We run indoor and outdoor drone-racing venues and assemble, fly and repair our own craft. We need a bare frame kit for a camera-piloted racing quadcopter, with all its screws; we fit the motors, boards, cameras and battery.

1. Volume is 2,000 kits a year, at no more than €35 each.
2. Diagonal motor axes are 230 mm apart. Propellers are 127 mm across, with at least 10 mm between any two discs. Each motor pulls 14 N, takes four M3 screws on circles of 16 to 19 mm, and needs an 8 mm opening for its shaft end.
3. The racing camera is 28 mm wide and 26 mm high, reaches 9 mm behind its pivot, and must tilt from 25 to 55 degrees. An M2 screw 9.5 mm from the pivot, 30 to 60 degrees above straight back, locks it.
4. An action camera up to 40 mm wide rides on the nose, 5 mm clear of the propeller discs on each side.
5. One board stack, on the 30.5 mm M3 pattern, is 12 mm high. A second is 18 mm high. Boards on the 20 mm M2 pattern must also fit.
6. The battery goes on top, under a 20 mm strap. Everything we fit weighs 0.5 kg.
7. The frame weighs at most 160 g. Assembled, it fits a drawer 235 × 200 × 50 mm.
8. It lands on mats and wet grass, with the motor seats at least 15 mm off the ground.
9. At full thrust no motor seat rises more than 1.5 mm. A 100 N knock up or down at a motor, or from below at the nose, leaves no lasting bend.
10. Crash damage at one corner must be repairable at the venue with hand tools, keeping the rest of the frame. We want few kinds of spare.
11. We expect a general light-engineering shop: machining, sheet work, plastics printing and finishing in house, with outside suppliers for mouldings, castings, cut blanks and fasteners.

**Design reasoning**

## What the crashes and propellers ask for

Flying loads are small. Four motors pull 4 × 14 = 56 N on a craft of about 0.65 kg. The 100 N knock at a motor is seven times its thrust, so crashes set the arm's section.

The propellers set the plan. With the arms at angle A from the cross axis, the discs are 230 cos A − 127 apart across the nose and 230 sin A − 127 fore and aft. The action camera needs 40 + 2 × 5 = 50 mm across, so A is at most 39.7 degrees. The 10 mm fore-and-aft gap needs at least 36.6 degrees. I take 38.5, which gives 53 mm and 16 mm.

## Where the arms, boards and battery go

| Choice | Taken | Alternative | Why it loses |
|---|---|---|---|
| Plan | X at 38.5° | square X | 36 mm between front discs; a 40 mm camera does not fit |
| Arms | four loose arms | one-piece X plate | one bent corner scraps the whole plate |
| Arm height | above the board bay | below the bay | needs legs to lift the motors 15 mm |
| Board stacks | one behind the other | one above the other | a 30 mm bay lifts the nose from 45 to 60 mm; the drawer has 50 |
| Making the arms | routed sheet | moulded glass-filled nylon | at about 8 GPa the same section bends nine times as far as aluminium, and a mould must be paid for |

An upper and a middle plate clamp the arm roots. A bottom plate hangs below on standoffs. The bay is 15 mm high under the middle plate. That plate stops just behind the arms' roots, so the bay under the tail is 21 mm high and takes the tall stack. The battery lies directly over the clamped roots.

## An arm that survives a knock

The arm is 12 mm wide and 4 mm thick. Its weakest section is beside the outer clamp screw, 80 mm from the motor, where the hole leaves 8.8 mm. The section modulus there is about 23 mm³.

- At full thrust: 14 × 80 / 23 = 49 MPa.
- In 7075-T6, at 500 MPa: 500 × 23 / 80 = about 144 N before it yields.
- In 6061-T6, at 275 MPa: about 79 N, which fails.
- In 3 mm 7075: about 80 N, which fails.

Its own bend at thrust is 14 × 80³ / (3 × 72,000 × 64) = 0.52 mm.

Carbon laminate would also pass and save about 7 g an arm, and it springs back where aluminium stays bent. Its sheet costs several times as much. The €35 limit and the room in the mass limit decide for aluminium.

All four arms are one shape, with two turned over, so the venue stocks one spare. The screw holes are therefore countersunk on both faces.

## Clamping the roots round a strap

Two M3 screws hold each arm, 13.6 mm apart along it. Thrust loads the outer one with 14 × 93.6 / 13.6 = 96 N, and a 100 N knock with about 690 N. Tightening to 0.6 N m gives about 0.6 / (0.2 × 0.003) = 1,000 N of preload. The laminate under the heads creeps, so what remains after some weeks is to be measured.

The inner screws lie on the 30.5 mm pattern and are 20 mm long, so they also carry the main stack. A thin nut clamps the arm first, leaving 10.5 mm of thread and 13.5 mm of bay. The arm roots are notched, and the 20 mm strap runs between the clamp plates through 22 mm slots.

## A nose keyed together

Two upright plates, 28 mm apart, hold the racing camera. Their feet reach through the bottom plate to the ground. Brackets would put every landing on small screws, so the plates are keyed instead:

- Jaws hook over two prongs of the middle plate.
- Rear lips lie under that plate.
- Tenons stand in the bottom plate.

From sole to lip the cage is 15.1 mm high, beside 15 mm standoffs, so their screws clamp it tight. A crossbar joins the peaks and another the feet.

The prongs taper from just over 5.3 mm at their roots to about 3 mm behind their heads, in 2 mm sheet. They carry the nose, so the middle plate is 7075-T6 too.

The cage's top slopes at 30 degrees, within the racing camera's range. A shelf between the plates backs the action camera, and a strap passes under it. A camera wider than 28 mm bears on the plates' rims.

## Metal only where the load is

The laminate pieces weigh about 30 g together. In aluminium they would weigh about 60 g and bring the frame to about 170 g, over the limit.

| Piece | Count | Material | Process |
|---|---|---|---|
| Arm | 4 | aluminium 7075-T6, 4 mm | drilled, routed, anodised black |
| Middle plate | 1 | aluminium 7075-T6, 2 mm | drilled, routed, anodised black |
| Upper plate, bottom plate | 1 each | phenolic laminate, 2 mm | drilled, routed |
| Camera plate | 2 | phenolic laminate, 2 mm | drilled, routed |
| Shelf | 1 | phenolic laminate, 2 mm | routed |
| Standoffs, 15 and 21 mm | 4 each | aluminium 6061-T6 | turned, tapped, anodised black |
| Crossbar | 2 | aluminium 6061-T6 | turned, tapped, anodised black |

At 2,000 kits, routing needs no dies and lets one sheet hold mixed pieces. Punching would not suit the arm, because the strip beside its tie slot is 1.3 mm wide in 4 mm sheet. Routing leaves round inside corners, so corners that take a square edge get reliefs. Slots for 2 mm plates are 2.2 mm wide, to allow for sheet thickness.

Bought parts are M3 button-head screws of 6, 12 and 20 mm, four lock nuts, four thin nuts, and four 4 mm nylon spacers to go between boards.

## Leads

Motor leads run along the arms, tied at a slot, into the open sides of the bay. A notch behind the camera passes its lead. The forked tail and its slots hold the aerials and the battery lead. Aluminium edges are deburred where wires lie on them.

## Assembly and the corner repair

1. Lay the upper plate face down with its arm screws standing up. Add the arms, middle plate and nuts, and tighten.
2. Join the camera plates and shelf. Pass the cage up between the prongs, hook it on, and swing it 20 degrees into place. Add the upper crossbar.
3. Fit the standoffs, then the bottom plate over feet and tenons, then the lower crossbar.

To change an arm, take out the lower crossbar's two screws and the bottom plate's eight, then lower the boards. Remove that arm's two screws, ease the other clamps and slide it out.

## Check against the brief

- **Volume and price:** not costed. Aluminium in place of carbon, one arm shape and no dies help, but quotes for 2,000 kits must show €35 or less before release.
- **Workshop:** met. The made pieces need only machining and finishing.
- **Motors and propellers:** met. 230 mm diagonal, 16 mm between the nearest discs, slots for 16 to 19 mm circles, 9 mm opening.
- **Racing camera:** met from 25 to 55 degrees, with about 0.5 mm to the bottom plate at 25. The locking screw needs 25 degrees below to 35 above straight back; its slot runs from 30 below to 50 above. A deeper case may not fit: at 55, its top front edge meets the action camera's strap if it stands more than about 6 mm ahead of the pivot. The buyer has yet to be asked for that size.
- **Action camera:** met, with 6.5 mm each side.
- **Boards:** met. 13.5 mm and 21 mm of height for stacks of 12 and 18 mm, and both patterns.
- **Battery and payload:** met. The 22 mm slots take the strap, and the arms are sized for the full thrust that lifts 0.5 kg.
- **Mass:** met. I aimed at 120 g; the pieces add up to about 140 g, and the limit is 160 g.
- **Drawer:** met, at 210 × 180 × 45 mm in 235 × 200 × 50 mm.
- **Ground clearance:** met. The frame rests nose up by 2.3 degrees, so the rear motor pads are lowest, with their undersides about 20 mm up, where 15 mm is asked.
- **Wet grass:** open. Blackened screws and thin nuts rust, so they must change to stainless or zinc-plated steel. Routed laminate edges take up water; soaked plates are to be checked for swelling and strength.
- **Rise at full thrust:** to be tested. The arm gives 0.52 mm; I estimate 0.85 mm with the plates.
- **Knock at a motor:** the arm bears about 144 N; the whole clamp is to be tested.
- **Knock at the nose:** to be tested. I estimate nearly 200 N before the prong roots yield; the 3 mm necks behind the heads are still to be worked out.
- **Corner repair:** met with hand tools and one kind of arm. Ten screws and the boards come off first, the price of letting the inner screws do two jobs.

design.py (build123d, millimetres) builds the pieces and their assembly, and ends with product, the parts list, where each made piece names the folder of its shop programs. Its other words: bodies: what moves as one, the first standing still; joints: a tree, each at 0 in the pose drawn; order: each copy with the way it comes from, and how far; carries: the load of its use; yearly: how many are made in a year; spec: the ratings, loads, sizes and flows of such a product; turn: leaves its place by turning; tools: tool points with their payload.

FILE: design.py
"""Frame kit of a 5-inch FPV racing quadcopter: four arms clamped above a low electronics bay, with a camera cage in the nose.

x runs across the body, y toward the tail. Heights are counted from the cage's feet, with the plates level.
The kit is sold bare: motors, boards, camera and battery are the buyer's, so it has seats for them, but no joints or drives.
"""

from math import acos, asin, atan2, cos, degrees, dist, hypot, radians, sin, tan

from build123d import *


HARD_ALLOY = "aluminium 7075-T6"
LAMINATE = "phenolic laminate"
ALUMINIUM = "aluminium 6061-T6"

# Sheet, fits and holes
PLATE_T = 2
ARM_T = 4
PLAY = 0.05  # between two routed edges
SHEET_PLAY = 0.15  # beside a sheet's face
PINCH = 0.1  # what the screws clamp is this much longer than the standoffs or crossbars beside it
KEY_W = PLATE_T + SHEET_PLAY + PLAY  # a slot or jaw that takes a plate
INSIDE_R = 1  # routed inside corner, where no other radius is given
RELIEF_D, RELIEF_IN, RELIEF_LEAN = 1.2, 0.55, 30  # drilled in inside corners that take a square edge: how far from the corner, degrees off one side
LEAD_IN, EDGE_BREAK = 0.3, 0.2
M3, M3_PITCH = 3, 0.5
M3_CORE = M3 - M3_PITCH
M3_CLEAR, M2_CLEAR, M2_HEAD_CLEAR = 3.2, 2.2, 4.2
SLOT_W = 2  # for straps and ties
STACK = 30.5  # standard 30.5 x 30.5 M3 board pattern
SMALL_STACK = 20  # standard 20 x 20 M2 board pattern

# Heights
BAY_H = 15
BOTTOM_Z = 7.5
FLOOR_Z = BOTTOM_Z + PLATE_T
MIDDLE_Z = FLOOR_Z + BAY_H
ARM_Z = MIDDLE_Z + PLATE_T
UPPER_Z = ARM_Z + ARM_T
TOP_Z = UPPER_Z + PLATE_T

# Arm: along it from the middle of the frame, and across it toward the body's long axis
REACH = 115
ARM_ANGLE = 38.5  # from the cross axis
ARM_W = 12
CLAMP_AT = 35  # outer screw
ROOT_W, ROOT_FROM, ROOT_TO, ROOT_RAMP = 13.5, 17, 24, 4  # wider round the inner screw
ROOT_NOTCH = (18, 11)  # as the frame's (x, y): leaves a tunnel for a 20 mm battery strap between the clamp plates
ROOT_NOTCH_R = 1.5
ROOT_TIP_R = 0.5
BULGE_AT, BULGE_FOOT, BULGE_TOP, BULGE_H, BULGE_R = 66.5, 21, 13, 2.5, 3
TIE_SLOT_L, TIE_SLOT_OUT = 11, 6.2

# Motor pad, from the motor's axis
FLARE_FROM = -22
PAD_HEEL, PAD_SHOULDER, PAD_TOE = (-7, 11), (7.5, 12), (15.5, 4.5)
PAD_WAIST, PAD_END, PAD_R = 9.5, 13, 0.8
MOTOR_HOLE = 9
MOTOR_PCD = (16, 19)  # standard 16 x 19 M3 motor pattern, either way round

# Clamp lobes, the same on the upper and the middle plate
LOBE_TO, LOBE_R = 40, 2.5
WAIST_X, WAIST_R = 20, 21.5
CLAMP_EDGE_Y = 25.5  # the upper plate's front edge; the middle plate's rear edge is its mirror image
BLEND_R = 3

# Upper plate
TAIL_X, TAIL_FROM, TAIL_TO = 19, 28, 71
FORK_TIP, FORK_MOUTH, FORK_ROOT = (8, 90.5), (4.5, 88), (3, 77.5)
FORK_TIP_R, FORK_ROOT_R = 0.8, 1.5
REAR_STACK_Y = 52.5  # where the bay is 21 high and takes a tall stack
STRAP_X, STRAP_L = 16.5, 22
AERIAL_X, AERIAL_Y, AERIAL_PITCH, AERIAL_L, AERIAL_ROWS = 6, 73, 7, 5.5, 3
HEX_AF = 7
HEX_PAIR, HEX_PITCH = (6.5, 20), 13

# Standoffs as (x, y), each with its mirror image
NOSE_POST, FRONT_POST = (13.5, -76.5), (18.5, -30.5)
REAR_POST, TAIL_POST = (STACK / 2, 28.5), (10, 78)
POST_D = 5
SHORT_POST_L = BAY_H
LONG_POST_L = UPPER_Z - FLOOR_Z  # keeps the bottom plate flat to its tail
THREAD_L = 7

# Middle plate
PRONG_R = 5
PRONG_ROOT = (22.5, -29.5)
PRONG_STOP = -67.5  # the rear face of each prong's head, which lies in a jaw of the cage
PLUG_NOTCH, PLUG_NOTCH_R = (22, 2.5), 2  # behind the camera, for its lead
CROSS_ALONG, CROSS_ACROSS, CROSS_Y, CROSS_R = (15, 36), (28, 15), 1, 2.5  # a window between the small stack's holes

# Bottom plate
BUMPER_TIP, BUMPER_FLANK, BUMPER_CORNER = (0, -91), (7, -84.5), (18.5, -80.5)
BUMPER_R, BUMPER_BLEND_R = 5, 14
FLOOR_NECK, FLOOR_SHOULDER = (20.5, -35.5), (22.5, -30.5)
FLOOR_HIP = (17.5, 68)
FLOOR_END, FLOOR_R = (11, 84.5), 6
FLOOR_WINDOW_TO = -49.5
VENTS, VENT_SIZE, VENT_R = (7.5, 51.5), (22, 39), 6  # a window under each stack
FLOOR_HEXAGONS = (-33, -22)

# Camera cage, as (y, z)
CAMERA_W = 28  # standard 28 mm FPV camera: a case 26 high that reaches up to 9 behind its pivot tilts from 25 to 55 degrees
CAGE_X = CAMERA_W / 2 + PLATE_T
OPENING_X = (CAMERA_W + PINCH) / 2 + KEY_W + PLAY  # where the cage passes the middle and the bottom plate, with the shelf in it and sheet at its thickest
CAGE_FRONT, CAGE_REAR = -70.5, -35
SOLE_Z, LIP_Z = FLOOR_Z - PINCH / 2, MIDDLE_Z + PINCH / 2  # the standoffs' screws clamp the cage between these
LIP_L, LIP_TIP_H, LIP_ROOT_H = 3.5, 1.5, 4  # the rear lip lies under the middle plate
TENON_Y, TENON_L, TENON_H = -42.5, 5, 1.9  # each sole's tenon stands in the bottom plate
EAR_R = 0.8  # routed reliefs beside tenon and mortise, which leave their ends whole
CHIN_R = 0.5
SWING_AT, SWING = (CAGE_FRONT + CHIN_R, LIP_Z - CHIN_R), 20  # the cage is hooked on the prongs and swung up about its chins
JAW_FLARE, JAW_R = SWING, 0.8  # room for that swing
JAW_SLOT_Y, JAW_SLOT_L = -64, 4  # a web of 1.5 parts this slot from the jaw and stops the cage on the prong
PEAK, PEAK_R = (-63.5, 41.5), 3.5
FOOT_R = 3
FOOT = (CAGE_FRONT + FOOT_R, FOOT_R)
FOOT_REAR = -53
SLOPE, BROW = 30, 65  # degrees of the top edge and of the front edge
HOOK_R, ANKLE_R = 1.5, 2
WINDOW = [(-71, 29), (-56.5, 29), (-67, 36.5)]
PIVOT, PIVOT_D = (-56.5, 17), 3
LOCK_R, LOCK_W, LOCK_FROM, LOCK_SWEEP = 9.5, M2_CLEAR, -30, 80  # the locking screw sits high in the case, and runs down as the lens rises
# From the peak: down the slope, and square to it
TAB_AT, TAB_L, TAB_LEAD = 17, 11, 0.5
CAGE_STRAP_AT, CAGE_STRAP_L = (14.5, -2.5), 20
SHELF_AT, SHELF_L = 15, 21
SHELF_SLOT_PITCH, SHELF_SLOT_L, SHELF_SLOT_W = 13, 9, 4
BAR_D, BAR_WAIST_D, BAR_END_L, BAR_CONE_L = 6, 5, 7, 2

# Bought hardware
HEAD_D, HEAD_H, HEAD_RIM, HEAD_FLAT_D, SOCKET_AF, SOCKET_DEPTH = 5.7, 1.65, 0.25, 2.6, 2, 1.1  # ISO 7380 M3
PLATE_SCREW_L, ARM_SCREW_L, STACK_SCREW_L = 6, 12, 20
NUT_AF, NUT_H, NUT_HEX_H, NUT_COLLAR_D, NUT_COLLAR_R = 5.5, 4, 2.4, 5.2, 0.6  # ISO 10511 M3
THIN_NUT_H = 1.5  # ISO 4035 M3: clamps the arm's inner screw, and leaves 10.5 of thread and 13.5 of the bay for two boards
SPACER_L = 4  # goes between those boards

OVER, ROLLED = (180, 0, 0), (0, 180, 0)
TO_RIGHT, TO_LEFT, UPRIGHT = (0, 90, 0), (0, -90, 0), (90, 90, 0)


def polar(start, length, angle):
    return (start[0] + length * cos(radians(angle)), start[1] + length * sin(radians(angle)))


def turned(point, angle):
    return polar(polar((0, 0), point[0], angle), point[1], angle + 90)


def both_sides(*points):
    return [(side * x, y) for x, y in points for side in (-1, 1)]


def square(pitch, y=0):
    return both_sides((pitch / 2, y - pitch / 2), (pitch / 2, y + pitch / 2))


def symmetric(half):
    """A closed outline from its right half, given from nose to tail."""
    return [*half, *[(-x, y) for x, y in reversed(half)]]


def round_off(sketch, corners, radius):
    """Fillets the sketch's corner nearest to each point."""
    fillet([sketch.vertices().sort_by_distance((*at, 0))[0] for at in corners], radius)


def on_arm(along, across, end=1):
    """A point of the right rear arm (end = 1) or right front arm (end = -1), in the frame."""
    x, y = turned((along, across), ARM_ANGLE)
    return (x, end * y)


def relief(corner, *sides):
    """The relief of a square inside corner: sides are the directions of its two edges, the one that can spare more length first."""
    return polar(corner, RELIEF_IN, sides[0] + RELIEF_LEAN * sin(radians(sides[1] - sides[0])))


def from_peak(down, out):
    return polar(polar(PEAK, down, -SLOPE), out, 90 - SLOPE)


def tangent(centre, radius, toward, hand=1):
    """Where a line to the given point leaves a circle: counter-clockwise, or clockwise with hand = -1."""
    run = (toward[0] - centre[0], toward[1] - centre[1])
    return polar(centre, radius, degrees(atan2(run[1], run[0]) - hand * acos(radius / hypot(*run))))


def clamp_edge(end):
    """Where a clamp plate's straight end meets the arm's edge."""
    along = (CLAMP_EDGE_Y - on_arm(0, ARM_W / 2)[1]) / sin(radians(ARM_ANGLE))
    return on_arm(along, ARM_W / 2, end)


def lobe(end):
    """The two corners of a clamp lobe: toward the long axis, and toward the waist."""
    return [on_arm(LOBE_TO, ARM_W / 2, end), on_arm(LOBE_TO, -ARM_W / 2, end)]


OUTER_SCREWS = both_sides(on_arm(CLAMP_AT, 0, -1), on_arm(CLAMP_AT, 0))
INNER_SCREWS = square(STACK)
SHORT_POSTS = both_sides(NOSE_POST, FRONT_POST)
LONG_POSTS = both_sides(REAR_POST, TAIL_POST)
UPPER_SCREWS = OUTER_SCREWS + INNER_SCREWS + LONG_POSTS
MIDDLE_SCREWS = OUTER_SCREWS + INNER_SCREWS + SHORT_POSTS
BOTTOM_SCREWS = SHORT_POSTS + LONG_POSTS
ARM_HOLES = [(CLAMP_AT, 0), turned((STACK / 2, STACK / 2), -ARM_ANGLE)]
# The lower crossbar draws both tenons against the inner sides of their mortises
MORTISE, MORTISE_L = ((CAMERA_W + PINCH + KEY_W) / 2, TENON_Y), TENON_L + 2 * PLAY
TAB_SLOT, TAB_SLOT_L = from_peak(TAB_AT, PLATE_T / 2), TAB_L + 2 * PLAY
MIDDLE_RELIEFS = both_sides(relief((OPENING_X, PRONG_STOP), 180, 90), relief((OPENING_X, CAGE_REAR + PLAY), -90, 180))
BOTTOM_RELIEFS = both_sides(relief((OPENING_X, CAGE_FRONT - PLAY), 180, 90))
CAGE_RELIEFS = [relief((PRONG_STOP, LIP_Z), 180, 90), relief((CAGE_REAR, LIP_Z), 0, 90),
                *[relief(from_peak(TAB_AT + end * TAB_SLOT_L / 2, (PLATE_T + side * KEY_W) / 2), 90 * (end + 1) - SLOPE, -90 * side - SLOPE)
                  for end in (-1, 1) for side in (-1, 1)]]


def shape_lobes(sketch):
    """Cuts the two hollows between the clamp lobes, and rounds the lobes."""
    with Locations(*both_sides((WAIST_X + WAIST_R, 0))):
        Circle(WAIST_R, mode=Mode.SUBTRACT)
    round_off(sketch, both_sides(*lobe(-1), *lobe(1)), LOBE_R)


def cut_hexagons(places):
    with BuildSketch(*[Location(at) for at in places], mode=Mode.PRIVATE) as hexagons:
        RegularPolygon(HEX_AF / 2, 6, major_radius=False, rotation=30)
        fillet(hexagons.vertices(), INSIDE_R)
    add(hexagons.sketch, mode=Mode.SUBTRACT)


def drill(places, d, z=PLATE_T):
    with Locations(*[(x, y, z) for x, y in places]):
        Hole(d / 2)


def screw_holes(places, z=PLATE_T, turn=(0, 0, 0)):
    """M3 clearance holes with a lead-in on the face that the screws come from."""
    with Locations(*[Location((x, y, z), turn) for x, y in places]):
        CounterSinkHole(M3_CLEAR / 2, M3_CLEAR / 2 + LEAD_IN, counter_sink_angle=90)


def make_arm():
    edge = ARM_W / 2
    heel, shoulder, toe = [(REACH + along, across) for along, across in (PAD_HEEL, PAD_SHOULDER, PAD_TOE)]
    points = [(x, side * y) for x, y in (heel, shoulder, toe) for side in (-1, 1)]
    bulge = [(BULGE_AT - BULGE_FOOT / 2, edge), (BULGE_AT - BULGE_TOP / 2, edge + BULGE_H),
             (BULGE_AT + BULGE_TOP / 2, edge + BULGE_H), (BULGE_AT + BULGE_FOOT / 2, edge)]
    ramp = [(ROOT_TO, ROOT_W - edge), (ROOT_TO + ROOT_RAMP, edge)]
    # The notch's two sides lie along and across the frame
    notch = turned(ROOT_NOTCH, -ARM_ANGLE)
    tip = polar(notch, (edge + notch[1]) / cos(radians(ARM_ANGLE)), -90 - ARM_ANGLE)
    butt = [polar(notch, (notch[0] - ROOT_FROM) / cos(radians(ARM_ANGLE)), 180 - ARM_ANGLE), (ROOT_FROM, ROOT_W - edge)]
    flare = (REACH + FLARE_FROM, edge)
    with BuildPart() as arm:
        with BuildSketch() as plan:
            with BuildLine():
                TangentArc(flare, heel, tangent=(1, 0))
                ThreePointArc(heel, (REACH, PAD_WAIST), shoulder)
                Line(shoulder, toe)
                mirror(about=Plane.XZ)
                ThreePointArc(toe, (REACH + PAD_END, 0), (toe[0], -toe[1]))
                Polyline((flare[0], -edge), tip, notch, *butt, *ramp, *bulge, flare)
            make_face()
            round_off(plan, [notch], ROOT_NOTCH_R)
            round_off(plan, [tip, *butt], ROOT_TIP_R)
            round_off(plan, bulge + ramp, BULGE_R)
            round_off(plan, points, PAD_R)
            with Locations((BULGE_AT, TIE_SLOT_OUT)):
                SlotOverall(TIE_SLOT_L, SLOT_W, mode=Mode.SUBTRACT)
            # Motor seat
            with Locations((REACH, 0)):
                Circle(MOTOR_HOLE / 2, mode=Mode.SUBTRACT)
                with PolarLocations(sum(MOTOR_PCD) / 4, 4, start_angle=45):
                    SlotCenterToCenter((MOTOR_PCD[1] - MOTOR_PCD[0]) / 2, M3_CLEAR, mode=Mode.SUBTRACT)
        extrude(amount=ARM_T)
        screw_holes(ARM_HOLES, ARM_T)
        screw_holes(ARM_HOLES, 0, OVER)  # two of the arms lie the other way up
    return arm.part


def make_upper_plate():
    brow, neck, taper = clamp_edge(-1), (TAIL_X, TAIL_FROM), (TAIL_X, TAIL_TO)
    with BuildPart() as plate:
        with BuildSketch() as plan:
            Polygon(*symmetric([brow, *lobe(-1), *lobe(1)[::-1], neck, taper, FORK_TIP, FORK_MOUTH, FORK_ROOT]), align=None)
            shape_lobes(plan)
            round_off(plan, both_sides(brow, neck, taper), BLEND_R)
            round_off(plan, both_sides(FORK_TIP, FORK_MOUTH), FORK_TIP_R)
            round_off(plan, both_sides(FORK_ROOT), FORK_ROOT_R)
            with Locations(*both_sides((STRAP_X, 0), (STACK / 2, REAR_STACK_Y))):
                SlotOverall(STRAP_L, SLOT_W, rotation=90, mode=Mode.SUBTRACT)
            with Locations((0, AERIAL_Y)), GridLocations(2 * AERIAL_X, AERIAL_PITCH, 2, AERIAL_ROWS):
                SlotOverall(AERIAL_L, SLOT_W, rotation=90, mode=Mode.SUBTRACT)
            cut_hexagons([*both_sides(HEX_PAIR), (0, REAR_STACK_Y - HEX_PITCH), (0, REAR_STACK_Y)])
        extrude(amount=PLATE_T)
        screw_holes(UPPER_SCREWS)
        drill(square(SMALL_STACK), M2_HEAD_CLEAR)  # M2 heads pass here, and seat on the middle plate
        drill(square(STACK, REAR_STACK_Y), M3_CLEAR)
        drill(square(SMALL_STACK, REAR_STACK_Y), M2_CLEAR)
    return plate.part


def make_middle_plate():
    rear, throat = clamp_edge(1), (NOSE_POST[0], NOSE_POST[1] + PRONG_R)
    prong = [(OPENING_X, CAGE_REAR + PLAY), (OPENING_X, PRONG_STOP), (NOSE_POST[0], PRONG_STOP), NOSE_POST,
             tangent(NOSE_POST, PRONG_R, PRONG_ROOT), PRONG_ROOT]
    with BuildPart() as plate:
        with BuildSketch() as plan:
            Polygon(*symmetric([*prong, *lobe(-1), *lobe(1)[::-1], rear]), align=None)
            with Locations(*both_sides(NOSE_POST)):
                Circle(PRONG_R)
            shape_lobes(plan)
            round_off(plan, both_sides(rear, PRONG_ROOT, throat), BLEND_R)
            with Locations((0, CAGE_REAR)):
                RectangleRounded(PLUG_NOTCH[0], 2 * PLUG_NOTCH[1], PLUG_NOTCH_R, mode=Mode.SUBTRACT)
            with BuildSketch(mode=Mode.SUBTRACT) as window:
                Rectangle(*CROSS_ACROSS)
                with Locations((0, CROSS_Y)):
                    Rectangle(*CROSS_ALONG)
                fillet(window.vertices(), CROSS_R)
        extrude(amount=PLATE_T)
        screw_holes(MIDDLE_SCREWS)
        drill(square(SMALL_STACK), M2_CLEAR)
        drill(MIDDLE_RELIEFS, RELIEF_D)
    return plate.part


def make_bottom_plate():
    """Drawn with its outer face up."""
    flank = [FLOOR_NECK, FLOOR_SHOULDER, FLOOR_HIP]
    with BuildPart() as plate:
        with BuildSketch() as plan:
            Polygon(BUMPER_TIP, *symmetric([BUMPER_FLANK, BUMPER_CORNER, *flank, FLOOR_END]), align=None)
            round_off(plan, [BUMPER_TIP, *both_sides(BUMPER_CORNER)], BUMPER_R)
            round_off(plan, both_sides(BUMPER_FLANK), BUMPER_BLEND_R)
            round_off(plan, both_sides(*flank), FLOOR_R)
            round_off(plan, both_sides(FLOOR_END), BLEND_R)
            # Window for the camera and the cage's feet
            Polygon(*symmetric([(OPENING_X, CAGE_FRONT - PLAY), (OPENING_X, FLOOR_WINDOW_TO)]), align=None, mode=Mode.SUBTRACT)
            round_off(plan, both_sides((OPENING_X, FLOOR_WINDOW_TO)), INSIDE_R)
            with Locations(*both_sides(MORTISE)):
                Rectangle(KEY_W, MORTISE_L, mode=Mode.SUBTRACT)
                with GridLocations(KEY_W, MORTISE_L - 2 * EAR_R, 2, 2):
                    Circle(EAR_R, mode=Mode.SUBTRACT)
            with Locations(*[(0, y) for y in VENTS]):
                RectangleRounded(*VENT_SIZE, VENT_R, mode=Mode.SUBTRACT)
            cut_hexagons([(0, y) for y in FLOOR_HEXAGONS])
        extrude(amount=PLATE_T)
        screw_holes(BOTTOM_SCREWS)
        drill(INNER_SCREWS, M3_CLEAR)
        drill(BOTTOM_RELIEFS, RELIEF_D)
    return plate.part


def make_camera_plate():
    """Drawn flat: its x is the frame's y, its y the frame's z. Keyed into the middle and the bottom plate, it is the web of the nose:
    a landing lifts the rear lip, and pushes back on the middle plate's edge and forward on the tenon."""
    hook_z = LIP_Z + KEY_W
    crest, brow = polar(PEAK, PEAK_R, 90 - SLOPE), polar(PEAK, PEAK_R, 90 + BROW)
    hook = polar(brow, (hook_z - brow[1]) / sin(radians(BROW)), BROW)
    gullet = (PRONG_STOP, hook_z + (PRONG_STOP - CAGE_FRONT) * tan(radians(JAW_FLARE)))
    chin, ball, ankle, sole_end = (CAGE_FRONT, LIP_Z), (CAGE_FRONT, FOOT[1]), (FOOT_REAR, SOLE_Z), (CAGE_REAR, SOLE_Z)
    instep = tangent(FOOT, FOOT_R, ankle)
    tenon = [(TENON_Y + end * TENON_L / 2, SOLE_Z - depth) for end, depth in ((-1, 0), (-1, TENON_H), (1, TENON_H), (1, 0))]
    lip = [(CAGE_REAR, LIP_Z - LIP_ROOT_H), (CAGE_REAR + LIP_L, LIP_Z - LIP_TIP_H), (CAGE_REAR + LIP_L, LIP_Z), (CAGE_REAR, LIP_Z)]
    # The heel follows the swing, up to the sloping top edge
    swing_r = dist(SWING_AT, lip[-1])
    below = (crest[0] - SWING_AT[0]) * sin(radians(SLOPE)) + (crest[1] - SWING_AT[1]) * cos(radians(SLOPE))
    heel = polar(SWING_AT, swing_r, degrees(asin(below / swing_r)) - SLOPE)
    with BuildPart() as plate:
        with BuildSketch() as side:
            with BuildLine():
                Polyline(brow, hook, (CAGE_FRONT, hook_z), gullet, (PRONG_STOP, LIP_Z), chin, ball)
                RadiusArc(ball, instep, -FOOT_R)
                Polyline(instep, ankle, *tenon, sole_end, *lip)
                RadiusArc(lip[-1], heel, -swing_r)
                Line(heel, crest)
                RadiusArc(crest, brow, -PEAK_R)
            make_face()
            round_off(side, [hook], HOOK_R)
            round_off(side, [gullet], JAW_R)
            round_off(side, [chin], CHIN_R)
            round_off(side, [ankle, lip[0]], ANKLE_R)
            round_off(side, [heel, sole_end], INSIDE_R)
            chamfer([side.vertices().sort_by_distance((*at, 0))[0] for at in tenon[1:3]], LEAD_IN)
            with Locations((TENON_Y, SOLE_Z)), GridLocations(TENON_L + 2 * EAR_R, 0, 2, 1):
                Circle(EAR_R, mode=Mode.SUBTRACT)
            with BuildSketch(mode=Mode.SUBTRACT) as window:
                Polygon(*WINDOW, align=None)
                fillet(window.vertices(), INSIDE_R)
            with Locations((JAW_SLOT_Y, LIP_Z + PLATE_T / 2)):
                SlotOverall(JAW_SLOT_L, SLOT_W, mode=Mode.SUBTRACT)
            # Slots for the shelf's tab and for a strap under it
            with Locations(TAB_SLOT):
                Rectangle(TAB_SLOT_L, KEY_W, rotation=-SLOPE, mode=Mode.SUBTRACT)
            with Locations(from_peak(*CAGE_STRAP_AT)):
                SlotOverall(CAGE_STRAP_L, SLOT_W, rotation=-SLOPE, mode=Mode.SUBTRACT)
            # The camera's M2 locking screw runs in this arc
            with BuildLine(mode=Mode.PRIVATE) as lock:
                CenterArc(PIVOT, LOCK_R, LOCK_FROM, LOCK_SWEEP)
            SlotArc(lock.edge(), LOCK_W, mode=Mode.SUBTRACT)
        extrude(amount=PLATE_T)
        drill([PEAK, FOOT], M3_CLEAR)
        drill([PIVOT], PIVOT_D)
        drill(CAGE_RELIEFS, RELIEF_D)
    return plate.part


def make_shelf():
    """Seat of an action camera. Its y runs down the slope from the peak. The tabs slip into their slots, and the upper crossbar clamps the shoulders."""
    width = CAMERA_W + PINCH
    with BuildPart() as shelf:
        with BuildSketch() as plan:
            with Locations((0, SHELF_AT)):
                RectangleRounded(width, SHELF_L, INSIDE_R)
            with Locations((0, TAB_AT)):
                Rectangle(2 * CAGE_X, TAB_L)
                chamfer(plan.vertices().filter_by(lambda v: abs(v.X) > CAGE_X - TAB_LEAD), TAB_LEAD)
                with GridLocations(width, TAB_L + 2 * INSIDE_R, 2, 2):
                    Circle(INSIDE_R, mode=Mode.SUBTRACT)  # reliefs at the tabs' roots
                with GridLocations(SHELF_SLOT_PITCH, 0, 2, 1):
                    SlotOverall(SHELF_SLOT_L, SHELF_SLOT_W, mode=Mode.SUBTRACT)
        extrude(amount=PLATE_T)
    return shelf.part


def tap_ends(length):
    """M3 from both ends of a bar that stands on z = 0 and is drilled through."""
    for end in (Plane.XY.offset(length), Plane.XY.rotated((180, 0, 0))):
        with Locations(end):
            Hole(M3_CORE / 2, length)
            CounterSinkHole(M3 / 2, M3 / 2 + LEAD_IN, THREAD_L, counter_sink_angle=90)


def standoff(length):
    with BuildPart() as post:
        Cylinder(POST_D / 2, length, align=(Align.CENTER, Align.CENTER, Align.MIN))
        chamfer(post.edges().filter_by(GeomType.CIRCLE), EDGE_BREAK)
        tap_ends(length)
    return post.part


def make_short_standoff():
    return standoff(SHORT_POST_L)


def make_long_standoff():
    return standoff(LONG_POST_L)


def make_crossbar():
    end = [(BAR_D / 2, 0), (BAR_D / 2, BAR_END_L), (BAR_WAIST_D / 2, BAR_END_L + BAR_CONE_L)]
    with BuildPart() as bar:
        with BuildSketch(Plane.XZ) as section:
            Polygon((0, 0), *end, *[(r, CAMERA_W - z) for r, z in reversed(end)], (0, CAMERA_W), align=None)
            chamfer([v for v in section.vertices() if v.X > 0 and v.Y in (0, CAMERA_W)], EDGE_BREAK)
        revolve(axis=Axis.Z)
        tap_ends(CAMERA_W)
    return bar.part


def button_screw(length):
    with BuildPart() as screw:
        with BuildSketch(Plane.XZ):
            with BuildLine():
                Polyline((HEAD_FLAT_D / 2, HEAD_H), (0, HEAD_H), (0, -length), (M3 / 2 - LEAD_IN, -length),
                         (M3 / 2, LEAD_IN - length), (M3 / 2, 0), (HEAD_D / 2, 0), (HEAD_D / 2, HEAD_RIM))
                RadiusArc((HEAD_D / 2, HEAD_RIM), (HEAD_FLAT_D / 2, HEAD_H), -HEAD_D / 2)
            make_face()
        revolve(axis=Axis.Z)
        with BuildSketch(Plane.XY.offset(HEAD_H)):
            RegularPolygon(SOCKET_AF / 2, 6, major_radius=False)
        extrude(amount=-SOCKET_DEPTH, mode=Mode.SUBTRACT)
    return screw.part


def make_plate_screw():
    return button_screw(PLATE_SCREW_L)


def make_arm_screw():
    return button_screw(ARM_SCREW_L)


def make_stack_screw():
    return button_screw(STACK_SCREW_L)


def make_lock_nut():
    with BuildPart() as nut:
        with BuildSketch():
            RegularPolygon(NUT_AF / 2, 6, major_radius=False)
        extrude(amount=NUT_HEX_H)
        Cylinder(NUT_COLLAR_D / 2, NUT_H, align=(Align.CENTER, Align.CENTER, Align.MIN))
        fillet(nut.edges().sort_by(Axis.Z)[-1], NUT_COLLAR_R)
        Hole(M3 / 2)
    return nut.part


def hexagon_nut(height):
    with BuildPart() as nut:
        with BuildSketch():
            RegularPolygon(NUT_AF / 2, 6, major_radius=False)
            Circle(M3 / 2, mode=Mode.SUBTRACT)
        extrude(amount=height)
        chamfer(nut.edges().filter_by(GeomType.CIRCLE), EDGE_BREAK)
    return nut.part


def make_thin_nut():
    return hexagon_nut(THIN_NUT_H)


def make_stack_spacer():
    return hexagon_nut(SPACER_L)


# The frame rests nose up on the cage's feet and on the heads of the two tail screws
FOOT_TO_TAIL = (TAIL_POST[1] + HEAD_FLAT_D / 2 - FOOT[0], BOTTOM_Z - HEAD_H - FOOT[1])
NOSE_UP = degrees(atan2(FOOT_TO_TAIL[1], FOOT_TO_TAIL[0]) + asin(FOOT_R / hypot(*FOOT_TO_TAIL)))
STANCE = Pos(0, FOOT[0], FOOT_R) * Rot(-NOSE_UP, 0, 0) * Pos(0, -FOOT[0], -FOOT[1])


def place(x, y, z, turn=(0, 0, 0)):
    return STANCE * Location((x, y, z), turn)


def point(x, y, z):
    return list(place(x, y, z).position)


def way(x, y, z):
    return list(Vector(x, y, z).rotate(Axis.X, -NOSE_UP))


def copies(name, first, last):
    return [f"{name}-{n}" for n in range(first, last + 1)]


if __name__ == "__main__":
    arm, camera_plate, crossbar = make_arm(), make_camera_plate(), make_crossbar()
    short_standoff, long_standoff = make_short_standoff(), make_long_standoff()
    plate_screw, arm_screw, stack_screw = make_plate_screw(), make_arm_screw(), make_stack_screw()
    lock_nut, thin_nut, stack_spacer = make_lock_nut(), make_thin_nut(), make_stack_spacer()
    assembly = Compound(children=[
        place(0, 0, MIDDLE_Z) * make_middle_plate(),  # Middle plate-1
        place(0, 0, ARM_Z, (0, 0, ARM_ANGLE + 180)) * arm,  # Arm-1
        place(0, 0, UPPER_Z, (180, 0, ARM_ANGLE)) * arm,  # Arm-2
        place(0, 0, ARM_Z, (0, 0, ARM_ANGLE)) * arm,  # Arm-3
        place(0, 0, UPPER_Z, (0, 180, ARM_ANGLE)) * arm,  # Arm-4
        place(0, 0, UPPER_Z) * make_upper_plate(),  # Upper plate-1
        place(0, 0, FLOOR_Z, ROLLED) * make_bottom_plate(),  # Bottom plate-1
        place(-CAGE_X, 0, 0, UPRIGHT) * camera_plate,  # Camera plate-1
        place(CAMERA_W / 2, 0, 0, UPRIGHT) * camera_plate,  # Camera plate-2
        place(0, *PEAK, (-SLOPE, 0, 0)) * make_shelf(),  # Shelf-1
        *[place(-CAMERA_W / 2, *at, TO_RIGHT) * crossbar for at in (PEAK, FOOT)],  # Crossbar
        *[place(*at, FLOOR_Z) * short_standoff for at in SHORT_POSTS],  # Short standoff
        *[place(*at, FLOOR_Z) * long_standoff for at in LONG_POSTS],  # Long standoff
        *[place(*at, TOP_Z) * arm_screw for at in OUTER_SCREWS],  # Arm screw
        *[place(*at, MIDDLE_Z, OVER) * lock_nut for at in OUTER_SCREWS],  # Lock nut
        *[place(*at, TOP_Z) * stack_screw for at in INNER_SCREWS],  # Stack screw
        *[place(*at, MIDDLE_Z, OVER) * thin_nut for at in INNER_SCREWS],  # Thin nut
        *[place(*at, MIDDLE_Z - THIN_NUT_H, OVER) * stack_spacer for at in INNER_SCREWS],  # Stack spacer
        # Plate screws 1 to 8 from above, 9 to 16 from below, 17 to 20 into the crossbars
        *[place(*at, ARM_Z) * plate_screw for at in SHORT_POSTS],  # Plate screw
        *[place(*at, TOP_Z) * plate_screw for at in LONG_POSTS],  # Plate screw
        *[place(*at, BOTTOM_Z, OVER) * plate_screw for at in BOTTOM_SCREWS],  # Plate screw
        *[place(x, *at, turn) * plate_screw for at in (PEAK, FOOT) for x, turn in ((-CAGE_X, TO_LEFT), (CAGE_X, TO_RIGHT))],  # Plate screw
    ])

UP, DOWN, LEFT, RIGHT = way(0, 0, 1), way(0, 0, -1), way(-1, 0, 0), way(1, 0, 0)
MOTORS = [*both_sides(on_arm(REACH, 0, -1)), *both_sides(on_arm(REACH, 0))[::-1]]
THRUST = 14  # newtons of one 2207 motor with a 5-inch propeller
PAYLOAD_KG = 0.5  # drives, battery and cameras
CARBON = "#2a2a2c plastic"
ANODISED, BLACK_STEEL = "black anodised", "blackened steel"


def thread(start, end):
    return {"male": False, "d": M3, "pitch": M3_PITCH, "from": [0, 0, start], "to": [0, 0, end]}


def tapped(length):
    return [thread(0, THREAD_L), thread(length, length - THREAD_L)]


product = {
    "name": "FPV racing drone frame, 230 mm",
    "yearly": 2000,
    "pieces": {
        "Arm": {"folder": "arm", "material": HARD_ALLOY, "finish": ANODISED},
        "Upper plate": {"folder": "upper_plate", "material": LAMINATE, "finish": CARBON},
        "Middle plate": {"folder": "middle_plate", "material": HARD_ALLOY, "finish": ANODISED},
        "Bottom plate": {"folder": "bottom_plate", "material": LAMINATE, "finish": CARBON},
        "Camera plate": {"folder": "camera_plate", "material": LAMINATE, "finish": CARBON},
        "Shelf": {"folder": "shelf", "material": LAMINATE, "finish": CARBON},
        "Short standoff": {"folder": "short_standoff", "material": ALUMINIUM, "finish": ANODISED, "threads": tapped(SHORT_POST_L)},
        "Long standoff": {"folder": "long_standoff", "material": ALUMINIUM, "finish": ANODISED, "threads": tapped(LONG_POST_L)},
        "Crossbar": {"folder": "crossbar", "material": ALUMINIUM, "finish": ANODISED, "threads": tapped(CAMERA_W)},
        "Plate screw": {"bought": f"ISO7380 M3x{PLATE_SCREW_L}", "finish": BLACK_STEEL},
        "Arm screw": {"bought": f"ISO7380 M3x{ARM_SCREW_L}", "finish": BLACK_STEEL},
        "Stack screw": {"bought": f"ISO7380 M3x{STACK_SCREW_L}", "finish": BLACK_STEEL},
        "Lock nut": {"bought": "ISO10511 M3", "finish": "zinc steel"},
        "Thin nut": {"bought": "ISO4035 M3", "finish": BLACK_STEEL},
        "Stack spacer": {"bought": f"nylon hexagon spacer nut M3 x {SPACER_L}, 5.5 across flats", "material": "PA6", "finish": "grey plastic", "grams": 0.1,
                         "threads": [thread(0, SPACER_L)]},
    },
    # One rigid body. The rotor and camera axes belong to the buyer's motors and camera, as do all cables and boards.
    "bodies": {"frame": []},
    "joints": [],
    # The arms' screws take 0.6 N m, the others 0.4. Those in standoffs, crossbars and thin nuts get medium thread locker,
    "order": [
        # The upper plate is turned face down on a flat table, and its screws stand up as guides; a block props each motor pad
        {"put": ["Upper plate-1"]},
        {"put": copies("Arm screw", 1, 4) + copies("Stack screw", 1, 4), "from": UP, "travel": 25},
        *[{"put": [name], "from": DOWN, "travel": 20} for name in copies("Arm", 1, 4)],
        {"put": ["Middle plate-1"], "from": DOWN, "travel": 20},
        {"put": copies("Thin nut", 1, 4), "from": DOWN, "travel": 15},
        {"put": copies("Lock nut", 1, 4), "from": DOWN, "travel": 15},
        {"put": copies("Stack spacer", 1, 4), "from": DOWN, "travel": 15},
        {"group": "cage", "steps": [
            {"put": ["Camera plate-1"]},
            {"put": ["Shelf-1"], "from": RIGHT, "travel": 10},
            {"put": ["Camera plate-2"], "from": RIGHT, "travel": 10}]},
        # Peaks first through the opening, jaws forward onto the prongs' heads, then swung until the rear lips meet the middle plate
        {"put": ["@cage"], "turn": {"at": point(0, *SWING_AT), "axis": LEFT, "angle": SWING}, "path": [way(0, 5.5, 0), way(0, 0, -25)]},
        {"put": ["Crossbar-1"], "from": UP, "travel": 10},
        {"put": ["Plate screw-17"], "from": LEFT, "travel": 15},
        {"put": ["Plate screw-18"], "from": RIGHT, "travel": 15},
        {"put": copies("Short standoff", 1, 4), "from": DOWN, "travel": 30},
        {"put": copies("Plate screw", 1, 4), "from": UP, "travel": 25},
        {"put": copies("Long standoff", 1, 4), "from": DOWN, "travel": 35},
        {"put": copies("Plate screw", 5, 8), "from": UP, "travel": 15},
        # Over the feet and onto the tenons: its screws clamp the cage against the middle plate
        {"put": ["Bottom plate-1"], "from": DOWN, "travel": 15},
        {"put": copies("Plate screw", 9, 16), "from": DOWN, "travel": 20},
        # Each crossbar slips in with 0.1 to spare, which its screws then take up
        {"put": ["Crossbar-2"], "from": DOWN, "travel": 10},
        {"put": ["Plate screw-19"], "from": LEFT, "travel": 15},
        {"put": ["Plate screw-20"], "from": RIGHT, "travel": 15},
    ],
    "tools": [{"on": "Upper plate-1", "at": point(0, 0, TOP_Z), "payload_kg": PAYLOAD_KG}],
    "carries": [{"on": ["Upper plate-1"], "newtons": 10 * PAYLOAD_KG}],
    "spec": {
        "grams": 120,
        "loads": [{"on": name, "newtons": THRUST, "way": UP, "at": point(*at, ARM_Z + ARM_T / 2)} for name, at in zip(copies("Arm", 1, 4), MOTORS)],
        "mates": [["Upper plate-1", f"holes {STACK}"], ["Upper plate-1", f"holes {SMALL_STACK}"], ["Middle plate-1", f"holes {SMALL_STACK}"]],
    },
}
